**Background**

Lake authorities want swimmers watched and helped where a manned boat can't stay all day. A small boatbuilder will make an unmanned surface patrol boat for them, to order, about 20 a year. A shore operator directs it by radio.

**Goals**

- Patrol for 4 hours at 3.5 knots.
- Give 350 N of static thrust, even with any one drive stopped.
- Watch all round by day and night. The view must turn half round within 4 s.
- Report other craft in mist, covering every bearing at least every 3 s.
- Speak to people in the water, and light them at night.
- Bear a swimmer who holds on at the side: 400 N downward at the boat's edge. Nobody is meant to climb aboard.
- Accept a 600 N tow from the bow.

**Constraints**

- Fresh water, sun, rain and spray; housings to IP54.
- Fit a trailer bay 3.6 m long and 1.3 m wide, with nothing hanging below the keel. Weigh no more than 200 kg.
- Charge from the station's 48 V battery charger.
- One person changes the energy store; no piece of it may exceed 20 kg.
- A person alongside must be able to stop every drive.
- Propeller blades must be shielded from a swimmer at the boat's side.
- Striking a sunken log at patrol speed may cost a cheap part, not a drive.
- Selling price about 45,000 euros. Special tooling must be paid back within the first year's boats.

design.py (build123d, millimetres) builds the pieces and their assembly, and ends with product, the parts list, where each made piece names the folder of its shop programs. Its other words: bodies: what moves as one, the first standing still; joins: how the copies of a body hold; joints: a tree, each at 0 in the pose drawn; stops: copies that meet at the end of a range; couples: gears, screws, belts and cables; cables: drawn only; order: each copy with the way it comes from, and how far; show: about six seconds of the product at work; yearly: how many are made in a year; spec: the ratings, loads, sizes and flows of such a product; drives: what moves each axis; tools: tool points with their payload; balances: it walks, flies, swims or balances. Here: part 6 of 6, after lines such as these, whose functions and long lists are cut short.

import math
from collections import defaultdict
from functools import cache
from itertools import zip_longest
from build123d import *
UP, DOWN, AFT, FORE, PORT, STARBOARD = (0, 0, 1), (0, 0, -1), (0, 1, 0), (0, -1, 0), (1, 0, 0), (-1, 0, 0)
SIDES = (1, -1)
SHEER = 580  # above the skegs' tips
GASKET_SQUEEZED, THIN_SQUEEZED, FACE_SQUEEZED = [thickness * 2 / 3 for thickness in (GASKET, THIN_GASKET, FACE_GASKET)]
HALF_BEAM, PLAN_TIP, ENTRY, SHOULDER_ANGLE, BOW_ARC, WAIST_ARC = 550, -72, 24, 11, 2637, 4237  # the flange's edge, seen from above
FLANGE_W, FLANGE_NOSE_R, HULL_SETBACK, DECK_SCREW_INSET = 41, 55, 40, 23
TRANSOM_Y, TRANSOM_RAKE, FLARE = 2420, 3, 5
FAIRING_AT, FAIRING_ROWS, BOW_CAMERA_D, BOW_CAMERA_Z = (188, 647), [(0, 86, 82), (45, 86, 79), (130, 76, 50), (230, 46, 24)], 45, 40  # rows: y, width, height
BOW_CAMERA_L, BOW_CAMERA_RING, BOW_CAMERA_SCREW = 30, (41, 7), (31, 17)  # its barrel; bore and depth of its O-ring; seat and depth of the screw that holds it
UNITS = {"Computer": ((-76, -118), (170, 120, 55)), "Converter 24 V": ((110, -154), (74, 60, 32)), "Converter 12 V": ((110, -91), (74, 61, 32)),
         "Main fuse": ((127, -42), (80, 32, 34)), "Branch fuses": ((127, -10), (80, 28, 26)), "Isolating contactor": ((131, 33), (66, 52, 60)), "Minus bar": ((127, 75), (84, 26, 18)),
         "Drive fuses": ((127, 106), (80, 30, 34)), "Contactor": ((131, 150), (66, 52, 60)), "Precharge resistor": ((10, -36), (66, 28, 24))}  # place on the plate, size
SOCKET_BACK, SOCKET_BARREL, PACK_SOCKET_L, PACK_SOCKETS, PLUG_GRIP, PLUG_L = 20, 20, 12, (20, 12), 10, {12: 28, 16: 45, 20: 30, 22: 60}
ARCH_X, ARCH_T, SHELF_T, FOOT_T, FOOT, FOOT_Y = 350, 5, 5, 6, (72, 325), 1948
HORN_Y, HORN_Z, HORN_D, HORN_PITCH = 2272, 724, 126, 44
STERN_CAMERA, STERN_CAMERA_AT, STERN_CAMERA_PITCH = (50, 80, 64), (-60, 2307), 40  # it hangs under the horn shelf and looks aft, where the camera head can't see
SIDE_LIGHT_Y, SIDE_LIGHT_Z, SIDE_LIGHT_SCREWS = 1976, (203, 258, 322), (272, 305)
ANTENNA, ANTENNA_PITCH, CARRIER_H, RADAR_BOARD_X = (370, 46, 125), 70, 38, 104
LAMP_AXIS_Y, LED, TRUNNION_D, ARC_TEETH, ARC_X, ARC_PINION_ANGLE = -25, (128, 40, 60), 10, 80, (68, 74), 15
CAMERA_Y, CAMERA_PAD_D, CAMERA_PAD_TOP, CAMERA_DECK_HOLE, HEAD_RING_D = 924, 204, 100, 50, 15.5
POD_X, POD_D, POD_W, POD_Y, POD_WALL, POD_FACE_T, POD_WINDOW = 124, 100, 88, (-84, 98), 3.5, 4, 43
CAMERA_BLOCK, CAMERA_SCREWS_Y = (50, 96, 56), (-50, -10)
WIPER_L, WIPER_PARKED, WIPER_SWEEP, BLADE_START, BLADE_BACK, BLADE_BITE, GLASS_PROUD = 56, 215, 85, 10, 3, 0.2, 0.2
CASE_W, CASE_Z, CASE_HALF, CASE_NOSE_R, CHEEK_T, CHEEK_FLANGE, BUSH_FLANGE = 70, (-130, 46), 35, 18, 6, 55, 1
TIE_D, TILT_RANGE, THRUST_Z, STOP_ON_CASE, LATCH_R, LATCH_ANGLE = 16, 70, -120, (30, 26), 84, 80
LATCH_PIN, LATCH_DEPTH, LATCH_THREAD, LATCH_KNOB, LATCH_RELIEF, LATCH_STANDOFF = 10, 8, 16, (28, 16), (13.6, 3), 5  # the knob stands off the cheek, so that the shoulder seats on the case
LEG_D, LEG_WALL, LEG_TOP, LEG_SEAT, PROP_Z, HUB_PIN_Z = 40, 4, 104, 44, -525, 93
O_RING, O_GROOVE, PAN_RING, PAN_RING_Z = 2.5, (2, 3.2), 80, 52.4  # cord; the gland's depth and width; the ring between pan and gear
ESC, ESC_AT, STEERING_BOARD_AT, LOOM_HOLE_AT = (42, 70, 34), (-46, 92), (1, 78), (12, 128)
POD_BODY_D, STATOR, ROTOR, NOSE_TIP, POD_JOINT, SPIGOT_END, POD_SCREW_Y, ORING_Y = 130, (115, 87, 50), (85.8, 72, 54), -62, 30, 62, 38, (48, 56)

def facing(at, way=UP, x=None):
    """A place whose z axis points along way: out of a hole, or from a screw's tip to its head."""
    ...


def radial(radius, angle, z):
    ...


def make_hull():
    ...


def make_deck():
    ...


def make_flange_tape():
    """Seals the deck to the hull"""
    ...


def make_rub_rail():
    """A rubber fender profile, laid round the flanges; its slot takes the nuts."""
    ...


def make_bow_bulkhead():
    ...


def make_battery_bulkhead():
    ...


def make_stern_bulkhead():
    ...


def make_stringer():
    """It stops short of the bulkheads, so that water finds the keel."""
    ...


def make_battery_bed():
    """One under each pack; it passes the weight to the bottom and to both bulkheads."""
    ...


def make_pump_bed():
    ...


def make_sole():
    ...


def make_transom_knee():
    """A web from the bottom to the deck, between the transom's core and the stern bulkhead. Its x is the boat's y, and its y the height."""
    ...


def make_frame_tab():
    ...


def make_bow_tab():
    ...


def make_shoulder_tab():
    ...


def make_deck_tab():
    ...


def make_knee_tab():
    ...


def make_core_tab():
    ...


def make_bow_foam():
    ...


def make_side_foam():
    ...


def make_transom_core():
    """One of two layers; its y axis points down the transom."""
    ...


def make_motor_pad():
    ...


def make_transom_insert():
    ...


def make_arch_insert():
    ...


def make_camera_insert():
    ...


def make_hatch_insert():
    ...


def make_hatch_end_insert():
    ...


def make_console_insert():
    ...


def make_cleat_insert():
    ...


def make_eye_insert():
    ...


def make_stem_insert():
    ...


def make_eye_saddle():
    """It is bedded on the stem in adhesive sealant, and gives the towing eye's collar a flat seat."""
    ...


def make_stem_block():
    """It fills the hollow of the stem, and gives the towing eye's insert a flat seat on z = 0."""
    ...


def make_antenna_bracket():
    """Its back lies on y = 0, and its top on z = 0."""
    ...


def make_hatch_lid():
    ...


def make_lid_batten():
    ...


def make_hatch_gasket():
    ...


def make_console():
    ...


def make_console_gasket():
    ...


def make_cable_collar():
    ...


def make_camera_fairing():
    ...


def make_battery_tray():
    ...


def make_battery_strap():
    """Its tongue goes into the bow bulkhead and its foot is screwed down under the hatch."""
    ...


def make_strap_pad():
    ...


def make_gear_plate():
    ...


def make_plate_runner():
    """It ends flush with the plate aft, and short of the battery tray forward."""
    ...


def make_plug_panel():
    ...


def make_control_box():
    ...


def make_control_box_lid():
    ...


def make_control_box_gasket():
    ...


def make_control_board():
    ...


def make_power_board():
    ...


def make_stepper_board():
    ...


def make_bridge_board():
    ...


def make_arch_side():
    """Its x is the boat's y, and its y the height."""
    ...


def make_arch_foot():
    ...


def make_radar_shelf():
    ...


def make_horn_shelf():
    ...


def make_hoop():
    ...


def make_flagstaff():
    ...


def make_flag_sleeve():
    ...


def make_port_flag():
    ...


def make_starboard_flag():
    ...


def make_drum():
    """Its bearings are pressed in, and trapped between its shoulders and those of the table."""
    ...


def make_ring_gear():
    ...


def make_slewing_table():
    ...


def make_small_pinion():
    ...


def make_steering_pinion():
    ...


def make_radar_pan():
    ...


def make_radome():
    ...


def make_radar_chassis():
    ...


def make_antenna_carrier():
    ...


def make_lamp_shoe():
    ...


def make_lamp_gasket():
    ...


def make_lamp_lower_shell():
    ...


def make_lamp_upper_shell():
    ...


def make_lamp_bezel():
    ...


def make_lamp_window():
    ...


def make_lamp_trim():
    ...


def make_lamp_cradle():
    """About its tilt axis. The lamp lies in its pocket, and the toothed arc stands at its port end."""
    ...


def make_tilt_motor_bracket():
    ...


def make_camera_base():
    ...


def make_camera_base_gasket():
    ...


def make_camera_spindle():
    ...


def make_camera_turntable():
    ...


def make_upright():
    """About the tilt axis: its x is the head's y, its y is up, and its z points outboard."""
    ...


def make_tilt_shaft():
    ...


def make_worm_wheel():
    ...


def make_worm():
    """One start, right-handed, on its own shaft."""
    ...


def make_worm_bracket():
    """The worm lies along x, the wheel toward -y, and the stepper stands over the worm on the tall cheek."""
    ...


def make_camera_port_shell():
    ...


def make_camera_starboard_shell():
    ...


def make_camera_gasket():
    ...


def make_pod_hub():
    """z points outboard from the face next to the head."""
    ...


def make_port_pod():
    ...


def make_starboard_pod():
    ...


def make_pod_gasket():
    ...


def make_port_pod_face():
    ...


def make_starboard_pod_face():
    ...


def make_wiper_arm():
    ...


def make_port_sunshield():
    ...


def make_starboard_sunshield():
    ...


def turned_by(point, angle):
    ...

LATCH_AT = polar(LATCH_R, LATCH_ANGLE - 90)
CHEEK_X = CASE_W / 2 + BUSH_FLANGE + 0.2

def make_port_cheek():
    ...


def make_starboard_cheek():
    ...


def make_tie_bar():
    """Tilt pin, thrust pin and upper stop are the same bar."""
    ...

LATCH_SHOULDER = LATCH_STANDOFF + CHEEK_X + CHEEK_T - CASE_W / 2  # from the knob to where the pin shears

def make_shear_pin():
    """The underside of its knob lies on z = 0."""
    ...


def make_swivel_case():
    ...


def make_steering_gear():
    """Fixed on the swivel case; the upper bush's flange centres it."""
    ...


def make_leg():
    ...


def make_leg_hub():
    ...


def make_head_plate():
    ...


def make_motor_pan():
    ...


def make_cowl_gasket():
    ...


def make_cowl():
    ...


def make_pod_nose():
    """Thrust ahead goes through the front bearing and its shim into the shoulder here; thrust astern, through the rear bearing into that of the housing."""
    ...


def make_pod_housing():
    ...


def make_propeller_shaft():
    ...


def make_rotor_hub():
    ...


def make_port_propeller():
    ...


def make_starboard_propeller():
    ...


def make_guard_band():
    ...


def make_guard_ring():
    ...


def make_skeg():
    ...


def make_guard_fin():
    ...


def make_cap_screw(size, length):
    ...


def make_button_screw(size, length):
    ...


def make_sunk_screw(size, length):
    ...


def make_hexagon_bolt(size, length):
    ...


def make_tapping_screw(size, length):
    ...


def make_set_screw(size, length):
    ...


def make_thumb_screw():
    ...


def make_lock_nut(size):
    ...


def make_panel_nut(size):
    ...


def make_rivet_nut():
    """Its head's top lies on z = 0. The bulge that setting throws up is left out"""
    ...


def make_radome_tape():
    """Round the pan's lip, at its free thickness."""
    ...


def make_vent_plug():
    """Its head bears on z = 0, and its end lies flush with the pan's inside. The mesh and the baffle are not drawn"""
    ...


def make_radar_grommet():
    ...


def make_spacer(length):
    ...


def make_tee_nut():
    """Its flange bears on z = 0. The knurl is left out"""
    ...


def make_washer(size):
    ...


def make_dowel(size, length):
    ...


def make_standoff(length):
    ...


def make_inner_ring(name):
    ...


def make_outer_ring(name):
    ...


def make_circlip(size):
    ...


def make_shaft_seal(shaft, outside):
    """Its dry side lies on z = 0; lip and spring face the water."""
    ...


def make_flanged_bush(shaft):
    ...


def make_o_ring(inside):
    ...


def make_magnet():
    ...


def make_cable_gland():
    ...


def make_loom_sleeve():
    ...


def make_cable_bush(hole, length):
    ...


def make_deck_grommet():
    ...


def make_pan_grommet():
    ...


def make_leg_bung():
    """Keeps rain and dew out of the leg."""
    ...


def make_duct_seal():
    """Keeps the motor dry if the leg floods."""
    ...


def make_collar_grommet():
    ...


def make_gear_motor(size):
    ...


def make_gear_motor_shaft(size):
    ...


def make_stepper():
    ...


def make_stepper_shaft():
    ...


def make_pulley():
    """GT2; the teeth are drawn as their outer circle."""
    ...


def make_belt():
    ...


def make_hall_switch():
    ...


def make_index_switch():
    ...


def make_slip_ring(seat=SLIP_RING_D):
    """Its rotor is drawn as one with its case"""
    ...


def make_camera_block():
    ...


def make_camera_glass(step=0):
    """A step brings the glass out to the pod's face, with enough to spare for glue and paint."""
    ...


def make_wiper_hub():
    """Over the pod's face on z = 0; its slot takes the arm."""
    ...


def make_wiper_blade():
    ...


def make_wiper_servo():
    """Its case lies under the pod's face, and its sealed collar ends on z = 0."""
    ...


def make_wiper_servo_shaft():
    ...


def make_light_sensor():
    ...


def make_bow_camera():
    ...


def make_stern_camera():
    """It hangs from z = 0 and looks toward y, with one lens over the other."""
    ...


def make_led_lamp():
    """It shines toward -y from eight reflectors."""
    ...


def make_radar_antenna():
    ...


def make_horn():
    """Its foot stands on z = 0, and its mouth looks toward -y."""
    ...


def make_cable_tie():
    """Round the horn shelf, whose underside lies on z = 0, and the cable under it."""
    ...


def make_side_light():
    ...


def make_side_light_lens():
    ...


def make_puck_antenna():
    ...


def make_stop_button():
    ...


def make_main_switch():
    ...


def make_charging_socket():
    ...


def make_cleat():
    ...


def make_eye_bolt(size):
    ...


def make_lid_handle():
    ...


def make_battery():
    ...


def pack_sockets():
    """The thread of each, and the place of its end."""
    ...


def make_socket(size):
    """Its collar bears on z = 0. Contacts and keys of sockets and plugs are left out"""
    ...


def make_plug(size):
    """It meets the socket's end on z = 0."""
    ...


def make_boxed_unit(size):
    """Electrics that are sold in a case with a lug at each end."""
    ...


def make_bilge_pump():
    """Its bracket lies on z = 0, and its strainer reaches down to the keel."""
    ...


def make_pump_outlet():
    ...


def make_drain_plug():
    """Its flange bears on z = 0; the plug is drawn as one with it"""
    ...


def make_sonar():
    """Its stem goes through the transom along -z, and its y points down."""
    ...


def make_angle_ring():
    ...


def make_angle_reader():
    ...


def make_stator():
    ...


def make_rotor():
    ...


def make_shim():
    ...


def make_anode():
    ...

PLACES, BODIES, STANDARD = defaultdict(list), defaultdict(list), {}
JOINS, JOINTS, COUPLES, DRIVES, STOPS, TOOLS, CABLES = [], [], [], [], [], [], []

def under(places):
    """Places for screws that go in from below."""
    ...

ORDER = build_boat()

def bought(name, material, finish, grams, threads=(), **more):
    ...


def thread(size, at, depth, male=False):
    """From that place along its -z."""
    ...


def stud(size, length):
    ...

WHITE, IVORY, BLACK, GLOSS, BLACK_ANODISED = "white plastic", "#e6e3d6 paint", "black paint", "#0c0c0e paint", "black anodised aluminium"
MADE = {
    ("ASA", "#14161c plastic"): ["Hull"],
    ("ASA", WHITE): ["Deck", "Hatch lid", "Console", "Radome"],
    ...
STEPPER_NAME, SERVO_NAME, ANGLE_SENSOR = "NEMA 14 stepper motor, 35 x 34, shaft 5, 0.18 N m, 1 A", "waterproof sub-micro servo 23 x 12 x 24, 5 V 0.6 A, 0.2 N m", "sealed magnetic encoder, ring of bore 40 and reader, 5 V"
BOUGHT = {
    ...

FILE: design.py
    "Eye saddle": bought("nylon saddle washer M8, for a round of 58", "PA6", "black plastic", 1),
    "Drain plug": bought("flush garboard drain with screw plug, 20 mm", "PA6", "black plastic", 12),
    "Pump outlet": bought("skin fitting for 19 mm hose, with non-return flap", "PA6", "black plastic", 14, stud(20, 20)),
    "Bilge pump": bought("automatic bilge pump on a hanger, 12 V 2.5 A, 32 l/min", "ABS", "red plastic", 330),
    "Sonar": bought("transom sonar transducer 12 V 3 W", "ABS", "black plastic", 300, stud(16, 40)),
    "Battery": bought("battery pack 48 V 40 Ah of LiFePO4 cells, with fuse, protection, thermistor, sealed sockets and two handles, 60 A", "ABS", "dark blue plastic", 16000,
                      [thread(size, at, PACK_SOCKET_L, True) for size, at in pack_sockets()]),
    "Computer": bought("fanless computer with network switch, video inputs, radio and two-antenna satellite compass, 12 V 30 W", "aluminium", BLACK_ANODISED, 1300),
    "Converter 24 V": bought("sealed converter 48 V to 24 V 15 A", "aluminium", "aluminium", 300),
    "Converter 12 V": bought("sealed converter 48 V to 12 V 20 A", "aluminium", "aluminium", 300),
    "Main fuse": bought("fuse 80 A 58 V on a covered terminal block", "PA6", "black plastic", 110),
    "Branch fuses": bought("covered fuse block 58 V, fuses 10 A, 10 A and 20 A", "PA6", "black plastic", 70),
    "Drive fuses": bought("covered fuse block 58 V, two fuses 40 A", "PA6", "black plastic", 100),
    "Minus bar": bought("covered terminal block 150 A", "PA6", "black plastic", 120),
    **{name: bought("sealed contactor 100 A 48 V with mirror contact, coil 24 V 0.2 A", "PA6", "black plastic", 350) for name in ("Contactor", "Isolating contactor")},
    "Precharge resistor": bought("aluminium-housed precharge resistor 33 ohm, size HS100", "aluminium", "aluminium", 115),
    "Speed controller": bought("potted brushless speed controller 48 V 60 A, RS-485", "aluminium", BLACK_ANODISED, 220),
    "Stop button": bought("sealed emergency stop button 22 mm, 40 mm head, twist release, 2 NC", "PA6", "red plastic", 56, stud(22, 13)),
    "Main switch": bought("sealed selector switch 22 mm, 2 NO, 48 V 3 A", "PA6", "black plastic", 45, stud(22, 13)),
    "Charging socket": bought("sealed charging socket 22 mm with cap, 58 V 20 A", "PA6", "black plastic", 30, stud(22, 13)),
    "Puck antenna": bought("satellite and radio antenna, stud M12", "ABS", "black plastic", 190, stud(12, 14)),
    "Stern camera": bought("sealed network camera with daylight and thermal sensors, 90 degrees wide, 12 V 6 W", "aluminium", "#101014 paint", 450,
                           [thread(4, (0, k * STERN_CAMERA_PITCH / 2, 0), 9) for k in SIDES]),
    "Bow camera": bought("sealed network camera 45 mm, plug-in lead, 12 V 3 W", "aluminium", "#101014 paint", 110, [thread(3, radial(BOW_CAMERA_D / 2, 180, -BOW_CAMERA_SCREW[1]), 5)]),
    **{name: bought(sold_as, "aluminium", BLACK, 320, [thread(3, at, 5) for at in under([(0, y, -CAMERA_BLOCK[2] / 2) for y in CAMERA_SCREWS_Y])])
       for name, sold_as in (("Daylight camera", "zoom camera block 30 x, RS-485 control, 12 V 5 W"), ("Thermal camera", "thermal camera block, 12 V 3 W"))},
    "Camera glass": bought("coated stepped window 49 / 42.6 x 6.2", "glass", "#15171c plastic", 24),
    "Thermal window": bought("coated germanium window 49 x 2", "glass", "#15171c plastic", 20),
    "Wiper hub": bought("splined servo hub, slotted for a wiper arm", "PA6", IVORY, 0.5),
    "Wiper blade": bought("wiper blade 46 mm with a stiff back", "rubber EPDM", "grey rubber", 0.7),
    "Wiper servo": bought(SERVO_NAME, "PA6", "black plastic", 10),
    "Wiper servo shaft": bought(SERVO_NAME, "brass", "brass", 1),
    "Light sensor": bought("daylight sensor 6 mm, 5 V", "PA6", "black plastic", 1),
    "LED lamp": bought("LED spot lamp 12 V 30 W with finned back, fan, driver and thermal cut-back", "aluminium", "chrome", 380, [thread(4, facing((k * 52, LED[1] / 2, 0), AFT), 8) for k in SIDES]),
    "Radar antenna": bought("radar transceiver with patch antenna and network port, 12 V 18 W", "aluminium", "aluminium", 1400, [thread(4, at, 9) for at in under([(k * ANTENNA_PITCH / 2, 0, 0) for k in SIDES])]),
    "Horn": bought("horn loudspeaker 8 ohm 15 W", "ABS", "#b3161b plastic", 650, [thread(5, at, 7) for at in under([(0, k * HORN_PITCH / 2, 0) for k in SIDES])]),
    **{f"{hand} light": bought(f"{colour} LED side light 12 V 2 W", "ABS", WHITE, 70, [thread(4, facing((0, 0, z), STARBOARD), 9) for z in SIDE_LIGHT_SCREWS]) for hand, colour in (("Port", "red"), ("Starboard", "green"))},
    **{f"{hand} light lens": bought(f"{colour} LED side light 12 V 2 W", "PC", f"{colour} plastic", 50) for hand, colour in (("Port", "red"), ("Starboard", "green"))},
}
PIECES = {name: {"folder": name.lower().replace(" ", "_"), "material": material, "finish": finish} for (material, finish), names in MADE.items() for name in names}
PIECES["Shear pin"]["threads"] = [thread(LATCH_THREAD, (0, 0, -LATCH_RELIEF[1]), LATCH_SHOULDER - LATCH_RELIEF[1], True)]
for side, name in zip(SIDES, ("Port cheek", "Starboard cheek")):
    PIECES[name]["threads"] = [thread(LATCH_THREAD, facing((side * (CHEEK_X + CHEEK_T), *turned_by(LATCH_AT, TRANSOM_RAKE)), (side, 0, 0)), CHEEK_T)]
PIECES["Wiper arm"]["flexible"] = True

if __name__ == "__main__":
    assembly = Compound(children=[
        *[place * make_hull() for place in PLACES["Hull"]],  # Hull
        *[place * make_deck() for place in PLACES["Deck"]],  # Deck
        *[place * make_hatch_lid() for place in PLACES["Hatch lid"]],  # Hatch lid
        *[place * make_console() for place in PLACES["Console"]],  # Console
        *[place * make_radome() for place in PLACES["Radome"]],  # Radome
        *[place * make_radar_pan() for place in PLACES["Radar pan"]],  # Radar pan
        *[place * make_bow_bulkhead() for place in PLACES["Bow bulkhead"]],  # Bow bulkhead
        *[place * make_battery_bulkhead() for place in PLACES["Battery bulkhead"]],  # Battery bulkhead
        *[place * make_stern_bulkhead() for place in PLACES["Stern bulkhead"]],  # Stern bulkhead
        *[place * make_stringer() for place in PLACES["Stringer"]],  # Stringer
        *[place * make_sole() for place in PLACES["Sole"]],  # Sole
        *[place * make_transom_core() for place in PLACES["Transom core"]],  # Transom core
        *[place * make_transom_knee() for place in PLACES["Transom knee"]],  # Transom knee
        *[place * make_bow_foam() for place in PLACES["Bow foam"]],  # Bow foam
        *[place * make_side_foam() for place in PLACES["Side foam"]],  # Side foam
        *[place * make_battery_bed() for place in PLACES["Battery bed"]],  # Battery bed
        *[place * make_pump_bed() for place in PLACES["Pump bed"]],  # Pump bed
        *[place * make_frame_tab() for place in PLACES["Frame tab"]],  # Frame tab
        *[place * make_bow_tab() for place in PLACES["Bow tab"]],  # Bow tab
        *[place * make_shoulder_tab() for place in PLACES["Shoulder tab"]],  # Shoulder tab
        *[place * make_deck_tab() for place in PLACES["Deck tab"]],  # Deck tab
        *[place * make_knee_tab() for place in PLACES["Knee tab"]],  # Knee tab
        *[place * make_core_tab() for place in PLACES["Core tab"]],  # Core tab
        *[place * make_plug_panel() for place in PLACES["Plug panel"]],  # Plug panel
        *[place * make_plate_runner() for place in PLACES["Plate runner"]],  # Plate runner
        *[place * make_hatch_gasket() for place in PLACES["Hatch gasket"]],  # Hatch gasket
        *[place * make_console_gasket() for place in PLACES["Console gasket"]],  # Console gasket
        *[place * make_control_box_gasket() for place in PLACES["Control box gasket"]],  # Control box gasket
        *[place * make_camera_gasket() for place in PLACES["Camera gasket"]],  # Camera gasket
        *[place * make_camera_base_gasket() for place in PLACES["Camera base gasket"]],  # Camera base gasket
        *[place * make_pod_gasket() for place in PLACES["Pod gasket"]],  # Pod gasket
        *[place * make_lamp_gasket() for place in PLACES["Lamp gasket"]],  # Lamp gasket
        *[place * make_cowl_gasket() for place in PLACES["Cowl gasket"]],  # Cowl gasket
        *[place * make_strap_pad() for place in PLACES["Strap pad"]],  # Strap pad
        *[place * make_motor_pad() for place in PLACES["Motor pad"]],  # Motor pad
        *[place * make_drum() for place in PLACES["Drum"]],  # Drum
        *[place * make_shear_pin() for place in PLACES["Shear pin"]],  # Shear pin
        *[place * make_cable_collar() for place in PLACES["Cable collar"]],  # Cable collar
        *[place * make_flagstaff() for place in PLACES["Flagstaff"]],  # Flagstaff
        *[place * make_lamp_window() for place in PLACES["Lamp window"]],  # Lamp window
        *[place * make_control_box_lid() for place in PLACES["Control box lid"]],  # Control box lid
        *[place * make_port_flag() for place in PLACES["Port flag"]],  # Port flag
        *[place * make_starboard_flag() for place in PLACES["Starboard flag"]],  # Starboard flag
        *[place * make_flag_sleeve() for place in PLACES["Flag sleeve"]],  # Flag sleeve
        *[place * make_control_board() for place in PLACES["Control board"]],  # Control board
        *[place * make_power_board() for place in PLACES["Power board"]],  # Power board
        *[place * make_stepper_board() for place in PLACES["Stepper board"]],  # Stepper board
        *[place * make_bridge_board() for place in PLACES["Bridge board"]],  # Bridge board
        *[place * make_camera_fairing() for place in PLACES["Camera fairing"]],  # Camera fairing
        *[place * make_camera_port_shell() for place in PLACES["Camera port shell"]],  # Camera port shell
        *[place * make_camera_starboard_shell() for place in PLACES["Camera starboard shell"]],  # Camera starboard shell
        *[place * make_port_pod() for place in PLACES["Port pod"]],  # Port pod
        *[place * make_starboard_pod() for place in PLACES["Starboard pod"]],  # Starboard pod
        *[place * make_motor_pan() for place in PLACES["Motor pan"]],  # Motor pan
        *[place * make_cowl() for place in PLACES["Cowl"]],  # Cowl
        *[place * make_lamp_shoe() for place in PLACES["Lamp shoe"]],  # Lamp shoe
        *[place * make_lamp_lower_shell() for place in PLACES["Lamp lower shell"]],  # Lamp lower shell
        *[place * make_lamp_upper_shell() for place in PLACES["Lamp upper shell"]],  # Lamp upper shell
        *[place * make_lamp_bezel() for place in PLACES["Lamp bezel"]],  # Lamp bezel
        *[place * make_lamp_cradle() for place in PLACES["Lamp cradle"]],  # Lamp cradle
        *[place * make_tilt_motor_bracket() for place in PLACES["Tilt motor bracket"]],  # Tilt motor bracket
        *[place * make_ring_gear() for place in PLACES["Ring gear"]],  # Ring gear
        *[place * make_antenna_carrier() for place in PLACES["Antenna carrier"]],  # Antenna carrier
        *[place * make_control_box() for place in PLACES["Control box"]],  # Control box
        *[place * make_port_propeller() for place in PLACES["Port propeller"]],  # Port propeller
        *[place * make_starboard_propeller() for place in PLACES["Starboard propeller"]],  # Starboard propeller
        *[place * make_battery_tray() for place in PLACES["Battery tray"]],  # Battery tray
        *[place * make_battery_strap() for place in PLACES["Battery strap"]],  # Battery strap
        *[place * make_gear_plate() for place in PLACES["Gear plate"]],  # Gear plate
        *[place * make_arch_side() for place in PLACES["Arch side"]],  # Arch side
        *[place * make_arch_foot() for place in PLACES["Arch foot"]],  # Arch foot
        *[place * make_radar_shelf() for place in PLACES["Radar shelf"]],  # Radar shelf
        *[place * make_horn_shelf() for place in PLACES["Horn shelf"]],  # Horn shelf
        *[place * make_hoop() for place in PLACES["Hoop"]],  # Hoop
        *[place * make_port_cheek() for place in PLACES["Port cheek"]],  # Port cheek
        *[place * make_starboard_cheek() for place in PLACES["Starboard cheek"]],  # Starboard cheek
        *[place * make_guard_band() for place in PLACES["Guard band"]],  # Guard band
        *[place * make_guard_ring() for place in PLACES["Guard ring"]],  # Guard ring
        *[place * make_skeg() for place in PLACES["Skeg"]],  # Skeg
        *[place * make_guard_fin() for place in PLACES["Guard fin"]],  # Guard fin
        *[place * make_port_pod_face() for place in PLACES["Port pod face"]],  # Port pod face
        *[place * make_starboard_pod_face() for place in PLACES["Starboard pod face"]],  # Starboard pod face
        *[place * make_port_sunshield() for place in PLACES["Port sunshield"]],  # Port sunshield
        *[place * make_starboard_sunshield() for place in PLACES["Starboard sunshield"]],  # Starboard sunshield
        *[place * make_transom_insert() for place in PLACES["Transom insert"]],  # Transom insert
        *[place * make_arch_insert() for place in PLACES["Arch insert"]],  # Arch insert
        *[place * make_camera_insert() for place in PLACES["Camera insert"]],  # Camera insert
        *[place * make_hatch_insert() for place in PLACES["Hatch insert"]],  # Hatch insert
        *[place * make_console_insert() for place in PLACES["Console insert"]],  # Console insert
        *[place * make_cleat_insert() for place in PLACES["Cleat insert"]],  # Cleat insert
        *[place * make_eye_insert() for place in PLACES["Eye insert"]],  # Eye insert
        *[place * make_stem_block() for place in PLACES["Stem block"]],  # Stem block
        *[place * make_stem_insert() for place in PLACES["Stem insert"]],  # Stem insert
        *[place * make_eye_saddle() for place in PLACES["Eye saddle"]],  # Eye saddle
        *[place * make_hatch_end_insert() for place in PLACES["Hatch end insert"]],  # Hatch end insert
        *[place * make_antenna_bracket() for place in PLACES["Antenna bracket"]],  # Antenna bracket
        *[place * make_radar_chassis() for place in PLACES["Radar chassis"]],  # Radar chassis
        *[place * make_slewing_table() for place in PLACES["Slewing table"]],  # Slewing table
        *[place * make_camera_spindle() for place in PLACES["Camera spindle"]],  # Camera spindle
        *[place * make_camera_turntable() for place in PLACES["Camera turntable"]],  # Camera turntable
        *[place * make_upright() for place in PLACES["Upright"]],  # Upright
        *[place * make_tilt_shaft() for place in PLACES["Tilt shaft"]],  # Tilt shaft
        *[place * make_worm_bracket() for place in PLACES["Worm bracket"]],  # Worm bracket
        *[place * make_leg_hub() for place in PLACES["Leg hub"]],  # Leg hub
        *[place * make_head_plate() for place in PLACES["Head plate"]],  # Head plate
        *[place * make_rotor_hub() for place in PLACES["Rotor hub"]],  # Rotor hub
        *[place * make_lid_batten() for place in PLACES["Lid batten"]],  # Lid batten
        *[place * make_camera_base() for place in PLACES["Camera base"]],  # Camera base
        *[place * make_pod_hub() for place in PLACES["Pod hub"]],  # Pod hub
        *[place * make_swivel_case() for place in PLACES["Swivel case"]],  # Swivel case
        *[place * make_leg() for place in PLACES["Leg"]],  # Leg
        *[place * make_pod_nose() for place in PLACES["Pod nose"]],  # Pod nose
        *[place * make_pod_housing() for place in PLACES["Pod housing"]],  # Pod housing
        *[place * make_steering_gear() for place in PLACES["Steering gear"]],  # Steering gear
        *[place * make_tie_bar() for place in PLACES["Tie bar"]],  # Tie bar
        *[place * make_propeller_shaft() for place in PLACES["Propeller shaft"]],  # Propeller shaft
        *[place * make_lamp_trim() for place in PLACES["Lamp trim"]],  # Lamp trim
        *[place * make_worm() for place in PLACES["Worm"]],  # Worm
        *[place * make_small_pinion() for place in PLACES["Small pinion"]],  # Small pinion
        *[place * make_steering_pinion() for place in PLACES["Steering pinion"]],  # Steering pinion
        *[place * make_worm_wheel() for place in PLACES["Worm wheel"]],  # Worm wheel
        *[place * make_button_screw(4, 8) for place in PLACES["Button screw M4x8"]],  # Button screw M4x8
        *[place * make_tapping_screw(2.9, 9.5) for place in PLACES["Tapping screw 2.9x9.5"]],  # Tapping screw 2.9x9.5
        *[place * make_tapping_screw(3.5, 16) for place in PLACES["Tapping screw 3.5x16"]],  # Tapping screw 3.5x16
        *[place * make_tapping_screw(4.2, 16) for place in PLACES["Tapping screw 4.2x16"]],  # Tapping screw 4.2x16
        *[place * make_washer(5) for place in PLACES["Washer M5"]],  # Washer M5
        *[place * make_cap_screw(5, 20) for place in PLACES["Cap screw M5x20"]],  # Cap screw M5x20
        *[place * make_cap_screw(5, 40) for place in PLACES["Cap screw M5x40"]],  # Cap screw M5x40
        *[place * make_button_screw(5, 16) for place in PLACES["Button screw M5x16"]],  # Button screw M5x16
        *[place * make_sunk_screw(5, 20) for place in PLACES["Sunk screw M5x20"]],  # Sunk screw M5x20
        *[place * make_lock_nut(5) for place in PLACES["Lock nut M5"]],  # Lock nut M5
        *[place * make_button_screw(5, 20) for place in PLACES["Button screw M5x20"]],  # Button screw M5x20
        *[place * make_cap_screw(3, 10) for place in PLACES["Cap screw M3x10"]],  # Cap screw M3x10
        *[place * make_set_screw(3, 5) for place in PLACES["Set screw M3x5"]],  # Set screw M3x5
        *[place * make_cap_screw(4, 16) for place in PLACES["Cap screw M4x16"]],  # Cap screw M4x16
        *[place * make_cap_screw(4, 14) for place in PLACES["Cap screw M4x14"]],  # Cap screw M4x14
        *[place * make_button_screw(3, 6) for place in PLACES["Button screw M3x6"]],  # Button screw M3x6
        *[place * make_washer(8) for place in PLACES["Washer M8"]],  # Washer M8
        *[place * make_hexagon_bolt(8, 25) for place in PLACES["Hexagon bolt M8x25"]],  # Hexagon bolt M8x25
        *[place * make_button_screw(4, 20) for place in PLACES["Button screw M4x20"]],  # Button screw M4x20
        *[place * make_tapping_screw(3.5, 13) for place in PLACES["Tapping screw 3.5x13"]],  # Tapping screw 3.5x13
        *[place * make_tapping_screw(2.9, 13) for place in PLACES["Tapping screw 2.9x13"]],  # Tapping screw 2.9x13
        *[place * make_set_screw(5, 16) for place in PLACES["Set screw M5x16"]],  # Set screw M5x16
        *[place * make_cap_screw(5, 25) for place in PLACES["Cap screw M5x25"]],  # Cap screw M5x25
        *[place * make_dowel(6, 45) for place in PLACES["Dowel 6x45"]],  # Dowel 6x45
        *[place * make_set_screw(5, 6) for place in PLACES["Set screw M5x6"]],  # Set screw M5x6
        *[place * make_cap_screw(3, 16) for place in PLACES["Cap screw M3x16"]],  # Cap screw M3x16
        *[place * make_button_screw(4, 10) for place in PLACES["Button screw M4x10"]],  # Button screw M4x10
        *[place * make_dowel(4, 16) for place in PLACES["Dowel 4x16"]],  # Dowel 4x16
        *[place * make_cap_screw(5, 10) for place in PLACES["Cap screw M5x10"]],  # Cap screw M5x10
        *[place * make_tapping_screw(4.2, 25) for place in PLACES["Tapping screw 4.2x25"]],  # Tapping screw 4.2x25
        *[place * make_dowel(6, 50) for place in PLACES["Dowel 6x50"]],  # Dowel 6x50
        *[place * make_dowel(5, 36) for place in PLACES["Dowel 5x36"]],  # Dowel 5x36
        *[place * make_dowel(8, 22) for place in PLACES["Dowel 8x22"]],  # Dowel 8x22
        *[place * make_washer(12) for place in PLACES["Washer M12"]],  # Washer M12
        *[place * make_lock_nut(12) for place in PLACES["Lock nut M12"]],  # Lock nut M12
        *[place * make_cap_screw(8, 25) for place in PLACES["Cap screw M8x25"]],  # Cap screw M8x25
        *[place * make_hexagon_bolt(8, 20) for place in PLACES["Hexagon bolt M8x20"]],  # Hexagon bolt M8x20
        *[place * make_hexagon_bolt(8, 55) for place in PLACES["Hexagon bolt M8x55"]],  # Hexagon bolt M8x55
        *[place * make_sunk_screw(3, 10) for place in PLACES["Sunk screw M3x10"]],  # Sunk screw M3x10
        *[place * make_button_screw(3, 8) for place in PLACES["Button screw M3x8"]],  # Button screw M3x8
        *[place * make_cap_screw(4, 12) for place in PLACES["Cap screw M4x12"]],  # Cap screw M4x12
        *[place * make_button_screw(3, 12) for place in PLACES["Button screw M3x12"]],  # Button screw M3x12
        *[place * make_cap_screw(5, 45) for place in PLACES["Cap screw M5x45"]],  # Cap screw M5x45
        *[place * make_button_screw(5, 12) for place in PLACES["Button screw M5x12"]],  # Button screw M5x12
        *[place * make_button_screw(4, 12) for place in PLACES["Button screw M4x12"]],  # Button screw M4x12
        *[place * make_inner_ring("6003") for place in PLACES["Bearing 6003 inner ring"]],  # Bearing 6003 inner ring
        *[place * make_outer_ring("6003") for place in PLACES["Bearing 6003 outer ring"]],  # Bearing 6003 outer ring
        *[place * make_inner_ring("6803") for place in PLACES["Bearing 6803 inner ring"]],  # Bearing 6803 inner ring
        *[place * make_outer_ring("6803") for place in PLACES["Bearing 6803 outer ring"]],  # Bearing 6803 outer ring
        *[place * make_inner_ring("6805") for place in PLACES["Bearing 6805 inner ring"]],  # Bearing 6805 inner ring
        *[place * make_outer_ring("6805") for place in PLACES["Bearing 6805 outer ring"]],  # Bearing 6805 outer ring
        *[place * make_inner_ring("F625") for place in PLACES["Bearing F625 inner ring"]],  # Bearing F625 inner ring
        *[place * make_outer_ring("F625") for place in PLACES["Bearing F625 outer ring"]],  # Bearing F625 outer ring
        *[place * make_circlip(5) for place in PLACES["Circlip 5"]],  # Circlip 5
        *[place * make_circlip(17) for place in PLACES["Circlip 17"]],  # Circlip 17
        *[place * make_circlip(25) for place in PLACES["Circlip 25"]],  # Circlip 25
        *[place * make_shaft_seal(15, 26) for place in PLACES["Shaft seal 15"]],  # Shaft seal 15
        *[place * make_shaft_seal(25, 40) for place in PLACES["Shaft seal 25"]],  # Shaft seal 25
        *[place * make_shaft_seal(28, 40) for place in PLACES["Shaft seal 28"]],  # Shaft seal 28
        *[place * make_standoff(8) for place in PLACES["Standoff M3x8"]],  # Standoff M3x8
        *[place * make_panel_nut(12) for place in PLACES["Panel nut M12"]],  # Panel nut M12
        *[place * make_panel_nut(16) for place in PLACES["Panel nut M16"]],  # Panel nut M16
        *[place * make_panel_nut(20) for place in PLACES["Panel nut M20"]],  # Panel nut M20
        *[place * make_panel_nut(22) for place in PLACES["Panel nut M22"]],  # Panel nut M22
        *[place * make_gear_motor("small") for place in PLACES["Radar motor"]],  # Radar motor
        *[place * make_gear_motor_shaft("small") for place in PLACES["Radar motor shaft"]],  # Radar motor shaft
        *[place * make_gear_motor("small") for place in PLACES["Lamp motor"]],  # Lamp motor
        *[place * make_gear_motor_shaft("small") for place in PLACES["Lamp motor shaft"]],  # Lamp motor shaft
        *[place * make_gear_motor("large") for place in PLACES["Steering motor"]],  # Steering motor
        *[place * make_gear_motor_shaft("large") for place in PLACES["Steering motor shaft"]],  # Steering motor shaft
        *[place * make_stepper() for place in PLACES["Stepper"]],  # Stepper
        *[place * make_stepper_shaft() for place in PLACES["Stepper shaft"]],  # Stepper shaft
        *[place * make_stator() for place in PLACES["Stator"]],  # Stator
        *[place * make_rotor() for place in PLACES["Rotor"]],  # Rotor
        *[place * make_pulley() for place in PLACES["Pulley"]],  # Pulley
        *[place * make_belt() for place in PLACES["Belt"]],  # Belt
        *[place * make_flanged_bush(TIE_D) for place in PLACES["Tilt bush"]],  # Tilt bush
        *[place * make_flanged_bush(LEG_D) for place in PLACES["Leg bush"]],  # Leg bush
        *[place * make_o_ring(STATOR[0] - 2 * O_RING) for place in PLACES["Pod O-ring"]],  # Pod O-ring
        *[place * make_o_ring(PAN_RING) for place in PLACES["Pan O-ring"]],  # Pan O-ring
        *[place * make_o_ring(BOW_CAMERA_RING[0]) for place in PLACES["Camera O-ring"]],  # Camera O-ring
        *[place * make_shim() for place in PLACES["Bearing shim"]],  # Bearing shim
        *[place * make_magnet() for place in PLACES["Magnet"]],  # Magnet
        *[place * make_cable_gland() for place in PLACES["Cable gland"]],  # Cable gland
        *[place * make_cable_bush(10, 5) for place in PLACES["Cable bush 10x5"]],  # Cable bush 10x5
        *[place * make_cable_bush(16, 34) for place in PLACES["Cable bush 16x34"]],  # Cable bush 16x34
        *[place * make_cable_bush(16, 4) for place in PLACES["Cable bush 16x4"]],  # Cable bush 16x4
        *[place * make_radar_grommet() for place in PLACES["Radar grommet"]],  # Radar grommet
        *[place * make_radome_tape() for place in PLACES["Radome tape"]],  # Radome tape
        *[place * make_vent_plug() for place in PLACES["Vent plug"]],  # Vent plug
        *[place * make_leg_bung() for place in PLACES["Leg bung"]],  # Leg bung
        *[place * make_duct_seal() for place in PLACES["Duct seal"]],  # Duct seal
        *[place * make_deck_grommet() for place in PLACES["Deck grommet"]],  # Deck grommet
        *[place * make_pan_grommet() for place in PLACES["Pan grommet"]],  # Pan grommet
        *[place * make_rivet_nut() for place in PLACES["Rivet nut"]],  # Rivet nut
        *[place * make_spacer(GASKET_SQUEEZED) for place in PLACES["Spacer"]],  # Spacer
        *[place * make_tee_nut() for place in PLACES["Tee nut"]],  # Tee nut
        *[place * make_collar_grommet() for place in PLACES["Collar grommet"]],  # Collar grommet

        *[place * make_loom_sleeve() for place in PLACES["Loom sleeve"]],  # Loom sleeve
        *[place * make_cable_tie() for place in PLACES["Cable tie"]],  # Cable tie
        *[place * make_angle_ring() for place in PLACES["Angle ring"]],  # Angle ring
        *[place * make_angle_reader() for place in PLACES["Angle reader"]],  # Angle reader
        *[place * make_hall_switch() for place in PLACES["Hall switch"]],  # Hall switch
        *[place * make_index_switch() for place in PLACES["Index switch"]],  # Index switch
        *[place * make_slip_ring() for place in PLACES["Slip ring"]],  # Slip ring
        *[place * make_slip_ring(HEAD_RING_D) for place in PLACES["Head slip ring"]],  # Head slip ring
        *[place * make_anode() for place in PLACES["Anode"]],  # Anode
        *[place * make_rub_rail() for place in PLACES["Rub rail"]],  # Rub rail
        *[place * make_thumb_screw() for place in PLACES["Thumb screw"]],  # Thumb screw
        *[place * make_lid_handle() for place in PLACES["Lid handle"]],  # Lid handle
        *[place * make_cleat() for place in PLACES["Cleat"]],  # Cleat
        *[place * make_eye_bolt(6) for place in PLACES["Deck eye"]],  # Deck eye
        *[place * make_flange_tape() for place in PLACES["Flange tape"]],  # Flange tape
        *[place * make_eye_bolt(8) for place in PLACES["Towing eye"]],  # Towing eye
        *[place * make_drain_plug() for place in PLACES["Drain plug"]],  # Drain plug
        *[place * make_pump_outlet() for place in PLACES["Pump outlet"]],  # Pump outlet
        *[place * make_bilge_pump() for place in PLACES["Bilge pump"]],  # Bilge pump
        *[place * make_sonar() for place in PLACES["Sonar"]],  # Sonar
        *[place * make_battery() for place in PLACES["Battery"]],  # Battery
        *[place * make_boxed_unit(UNITS["Computer"][1]) for place in PLACES["Computer"]],  # Computer
        *[place * make_boxed_unit(UNITS["Converter 24 V"][1]) for place in PLACES["Converter 24 V"]],  # Converter 24 V
        *[place * make_boxed_unit(UNITS["Converter 12 V"][1]) for place in PLACES["Converter 12 V"]],  # Converter 12 V
        *[place * make_boxed_unit(UNITS["Main fuse"][1]) for place in PLACES["Main fuse"]],  # Main fuse
        *[place * make_boxed_unit(UNITS["Branch fuses"][1]) for place in PLACES["Branch fuses"]],  # Branch fuses
        *[place * make_boxed_unit(UNITS["Drive fuses"][1]) for place in PLACES["Drive fuses"]],  # Drive fuses
        *[place * make_boxed_unit(UNITS["Minus bar"][1]) for place in PLACES["Minus bar"]],  # Minus bar
        *[place * make_boxed_unit(UNITS["Contactor"][1]) for place in PLACES["Contactor"]],  # Contactor
        *[place * make_boxed_unit(UNITS["Isolating contactor"][1]) for place in PLACES["Isolating contactor"]],  # Isolating contactor
        *[place * make_boxed_unit(UNITS["Precharge resistor"][1]) for place in PLACES["Precharge resistor"]],  # Precharge resistor
        *[place * make_socket(16) for place in PLACES["Socket M16"]],  # Socket M16
        *[place * make_socket(22) for place in PLACES["Socket M22"]],  # Socket M22
        *[place * make_plug(12) for place in PLACES["Plug M12"]],  # Plug M12
        *[place * make_plug(16) for place in PLACES["Plug M16"]],  # Plug M16
        *[place * make_plug(20) for place in PLACES["Plug M20"]],  # Plug M20
        *[place * make_plug(22) for place in PLACES["Plug M22"]],  # Plug M22
        *[place * make_boxed_unit((ESC[1], ESC[0], ESC[2])) for place in PLACES["Speed controller"]],  # Speed controller
        *[place * make_stop_button() for place in PLACES["Stop button"]],  # Stop button
        *[place * make_main_switch() for place in PLACES["Main switch"]],  # Main switch
        *[place * make_charging_socket() for place in PLACES["Charging socket"]],  # Charging socket
        *[place * make_puck_antenna() for place in PLACES["Puck antenna"]],  # Puck antenna
        *[place * make_bow_camera() for place in PLACES["Bow camera"]],  # Bow camera
        *[place * make_stern_camera() for place in PLACES["Stern camera"]],  # Stern camera
        *[place * make_camera_block() for place in PLACES["Daylight camera"]],  # Daylight camera
        *[place * make_camera_block() for place in PLACES["Thermal camera"]],  # Thermal camera
        *[place * make_camera_glass(POD_FACE_T + GLASS_PROUD) for place in PLACES["Camera glass"]],  # Camera glass
        *[place * make_camera_glass() for place in PLACES["Thermal window"]],  # Thermal window
        *[place * make_wiper_hub() for place in PLACES["Wiper hub"]],  # Wiper hub
        *[place * make_wiper_arm() for place in PLACES["Wiper arm"]],  # Wiper arm
        *[place * make_wiper_blade() for place in PLACES["Wiper blade"]],  # Wiper blade
        *[place * make_wiper_servo() for place in PLACES["Wiper servo"]],  # Wiper servo
        *[place * make_wiper_servo_shaft() for place in PLACES["Wiper servo shaft"]],  # Wiper servo shaft
        *[place * make_light_sensor() for place in PLACES["Light sensor"]],  # Light sensor
        *[place * make_led_lamp() for place in PLACES["LED lamp"]],  # LED lamp
        *[place * make_radar_antenna() for place in PLACES["Radar antenna"]],  # Radar antenna
        *[place * make_horn() for place in PLACES["Horn"]],  # Horn
        *[place * make_side_light() for place in PLACES["Port light"]],  # Port light
        *[place * make_side_light() for place in PLACES["Starboard light"]],  # Starboard light
        *[place * make_side_light_lens() for place in PLACES["Port light lens"]],  # Port light lens
        *[place * make_side_light_lens() for place in PLACES["Starboard light lens"]],  # Starboard light lens
    ])

# Rails
#   48 V, 120 A at most: two packs, woken by the main switch, through the 80 A main fuse. Two contactors in series pass it through a 40 A fuse to each speed controller (27 A, 54 A for seconds).
#     The isolating contactor closes first, and the controllers' capacitors charge through the 33 ohm resistor across the other (1.8 A at most). That one closes after half a second,
#     once the controllers report the packs' voltage. The control board reads both mirror contacts, and does not arm if either has welded.
#     The branch fuses guard the two converters (10 A each) and the charging socket (20 A). No thin lead carries 48 V: the packs report their voltage to the computer.
#   24 V, 15 A: its converter, to the control board. It feeds the horn's bridged amplifier, and, behind the two stop relays, five fused drive plugs:
#     both steering boards (2.9 A each at most), camera head (2.5 A), searchlight (2 A) and radar (1 A). Each drive plug carries the RS-485 pair too.
#   12 V, 20 A: its converter, to the power board. Computer, pump and the head's cameras have a fuse each; lamp, radar transceiver and side lights a fuse and a switch,
#     which lies in a return core that is theirs alone.
#   5 V: a regulator on each board.
# Drivers and inputs
#   Propeller motors and their Hall sensors: the speed controller under each cowl, by four leads down the leg; its orders come from the steering board's "bus on".
#   Steering motors and angle readers: the bridge board under each cowl.
#   Searchlight motors, encoders, index switch and Hall switch: the bridge board in the head, fed through the slip ring, as the lamp is.
#   Radar motor, encoder and index switch: the bridge board on the chassis, through the slip ring, which carries the transceiver's 12 V and its network pairs to the computer too.
#   Steppers, Hall switches and wiper: the stepper board in the camera's base, through the slip ring (wiper and switches share the 5 V ways). It passes the cameras' 12 V
#     and the RS-485 pair for zoom and focus up, and their video down to the computer: 20 of the ring's 24 ways. Bow and stern cameras, sonar, antennas and packs: the computer.
#   Both stop buttons and the control board's watchdog lie in series with the coils of the isolating contactor and of both stop relays, so any of them cuts every drive;
#     the buttons feed the second contactor's coil too.
#   Cores that share a plug are drawn as one bundle
# Joins
#   Bought shaft seals, bushes and cable sleeves are sold oversize, and drawn at the size of their seats
#   Screws in metal threads take threadlocker; sealant beds the bolts through hull and deck, the pod hubs and the fairings' rims and posts. Neither is drawn
product = {
    "name": "Unmanned patrol and rescue boat",
    "yearly": 20,
    "pieces": {**PIECES, **BOUGHT},
    "bodies": {"hull": BODIES["hull"], **BODIES},
    "joins": JOINS,
    "joints": JOINTS,
    "stops": STOPS,
    "couples": COUPLES,
    "drives": DRIVES,
    "tools": TOOLS,
    "cables": CABLES,
    "order": ORDER,
    "balances": True,
    "show": [{"move": {"port propeller": 1080, "starboard propeller": -1080, "radar": 240, "camera pan": 50, "lamp pan": 20, "wiper": WIPER_SWEEP}, "seconds": 1.5, "steady": True},
             {"move": {"port propeller": 2160, "starboard propeller": -2160, "radar": 480, "port steering": 30, "starboard steering": 30, "camera tilt": -20, "lamp tilt": -25, "wiper": 0}, "seconds": 1.5, "steady": True},
             {"light": True, "move": {"port propeller": 3600, "starboard propeller": -3600, "radar": 800, "port steering": -30, "starboard steering": -30, "camera pan": -70, "camera tilt": 30,
                                      "lamp pan": -70, "lamp tilt": 20}, "seconds": 2, "steady": True},
             {"move": {"port propeller": 4680, "starboard propeller": -4680, "radar": 1080, "port steering": 0, "starboard steering": 0, "camera pan": 0, "camera tilt": 0, "lamp pan": 0, "lamp tilt": 0},
              "seconds": 1.5, "steady": True}],
    "spec": {"size": [2800, None, None], "grams": 160000,
             "volts": 48, "ip": 54, "run_hours": 4,  # at three and a half knots
             "loads": [{"on": "Hull-1", "newtons": 400, "way": DOWN, "at": [HALF_BEAM - DECK_SCREW_INSET, FOOT_Y, SHEER]},  # a swimmer on the rail
                       {"on": "Pod housing-1", "newtons": 350, "way": FORE},  # full thrust
                       {"on": "Towing eye-1", "newtons": 600, "way": FORE}]},
}
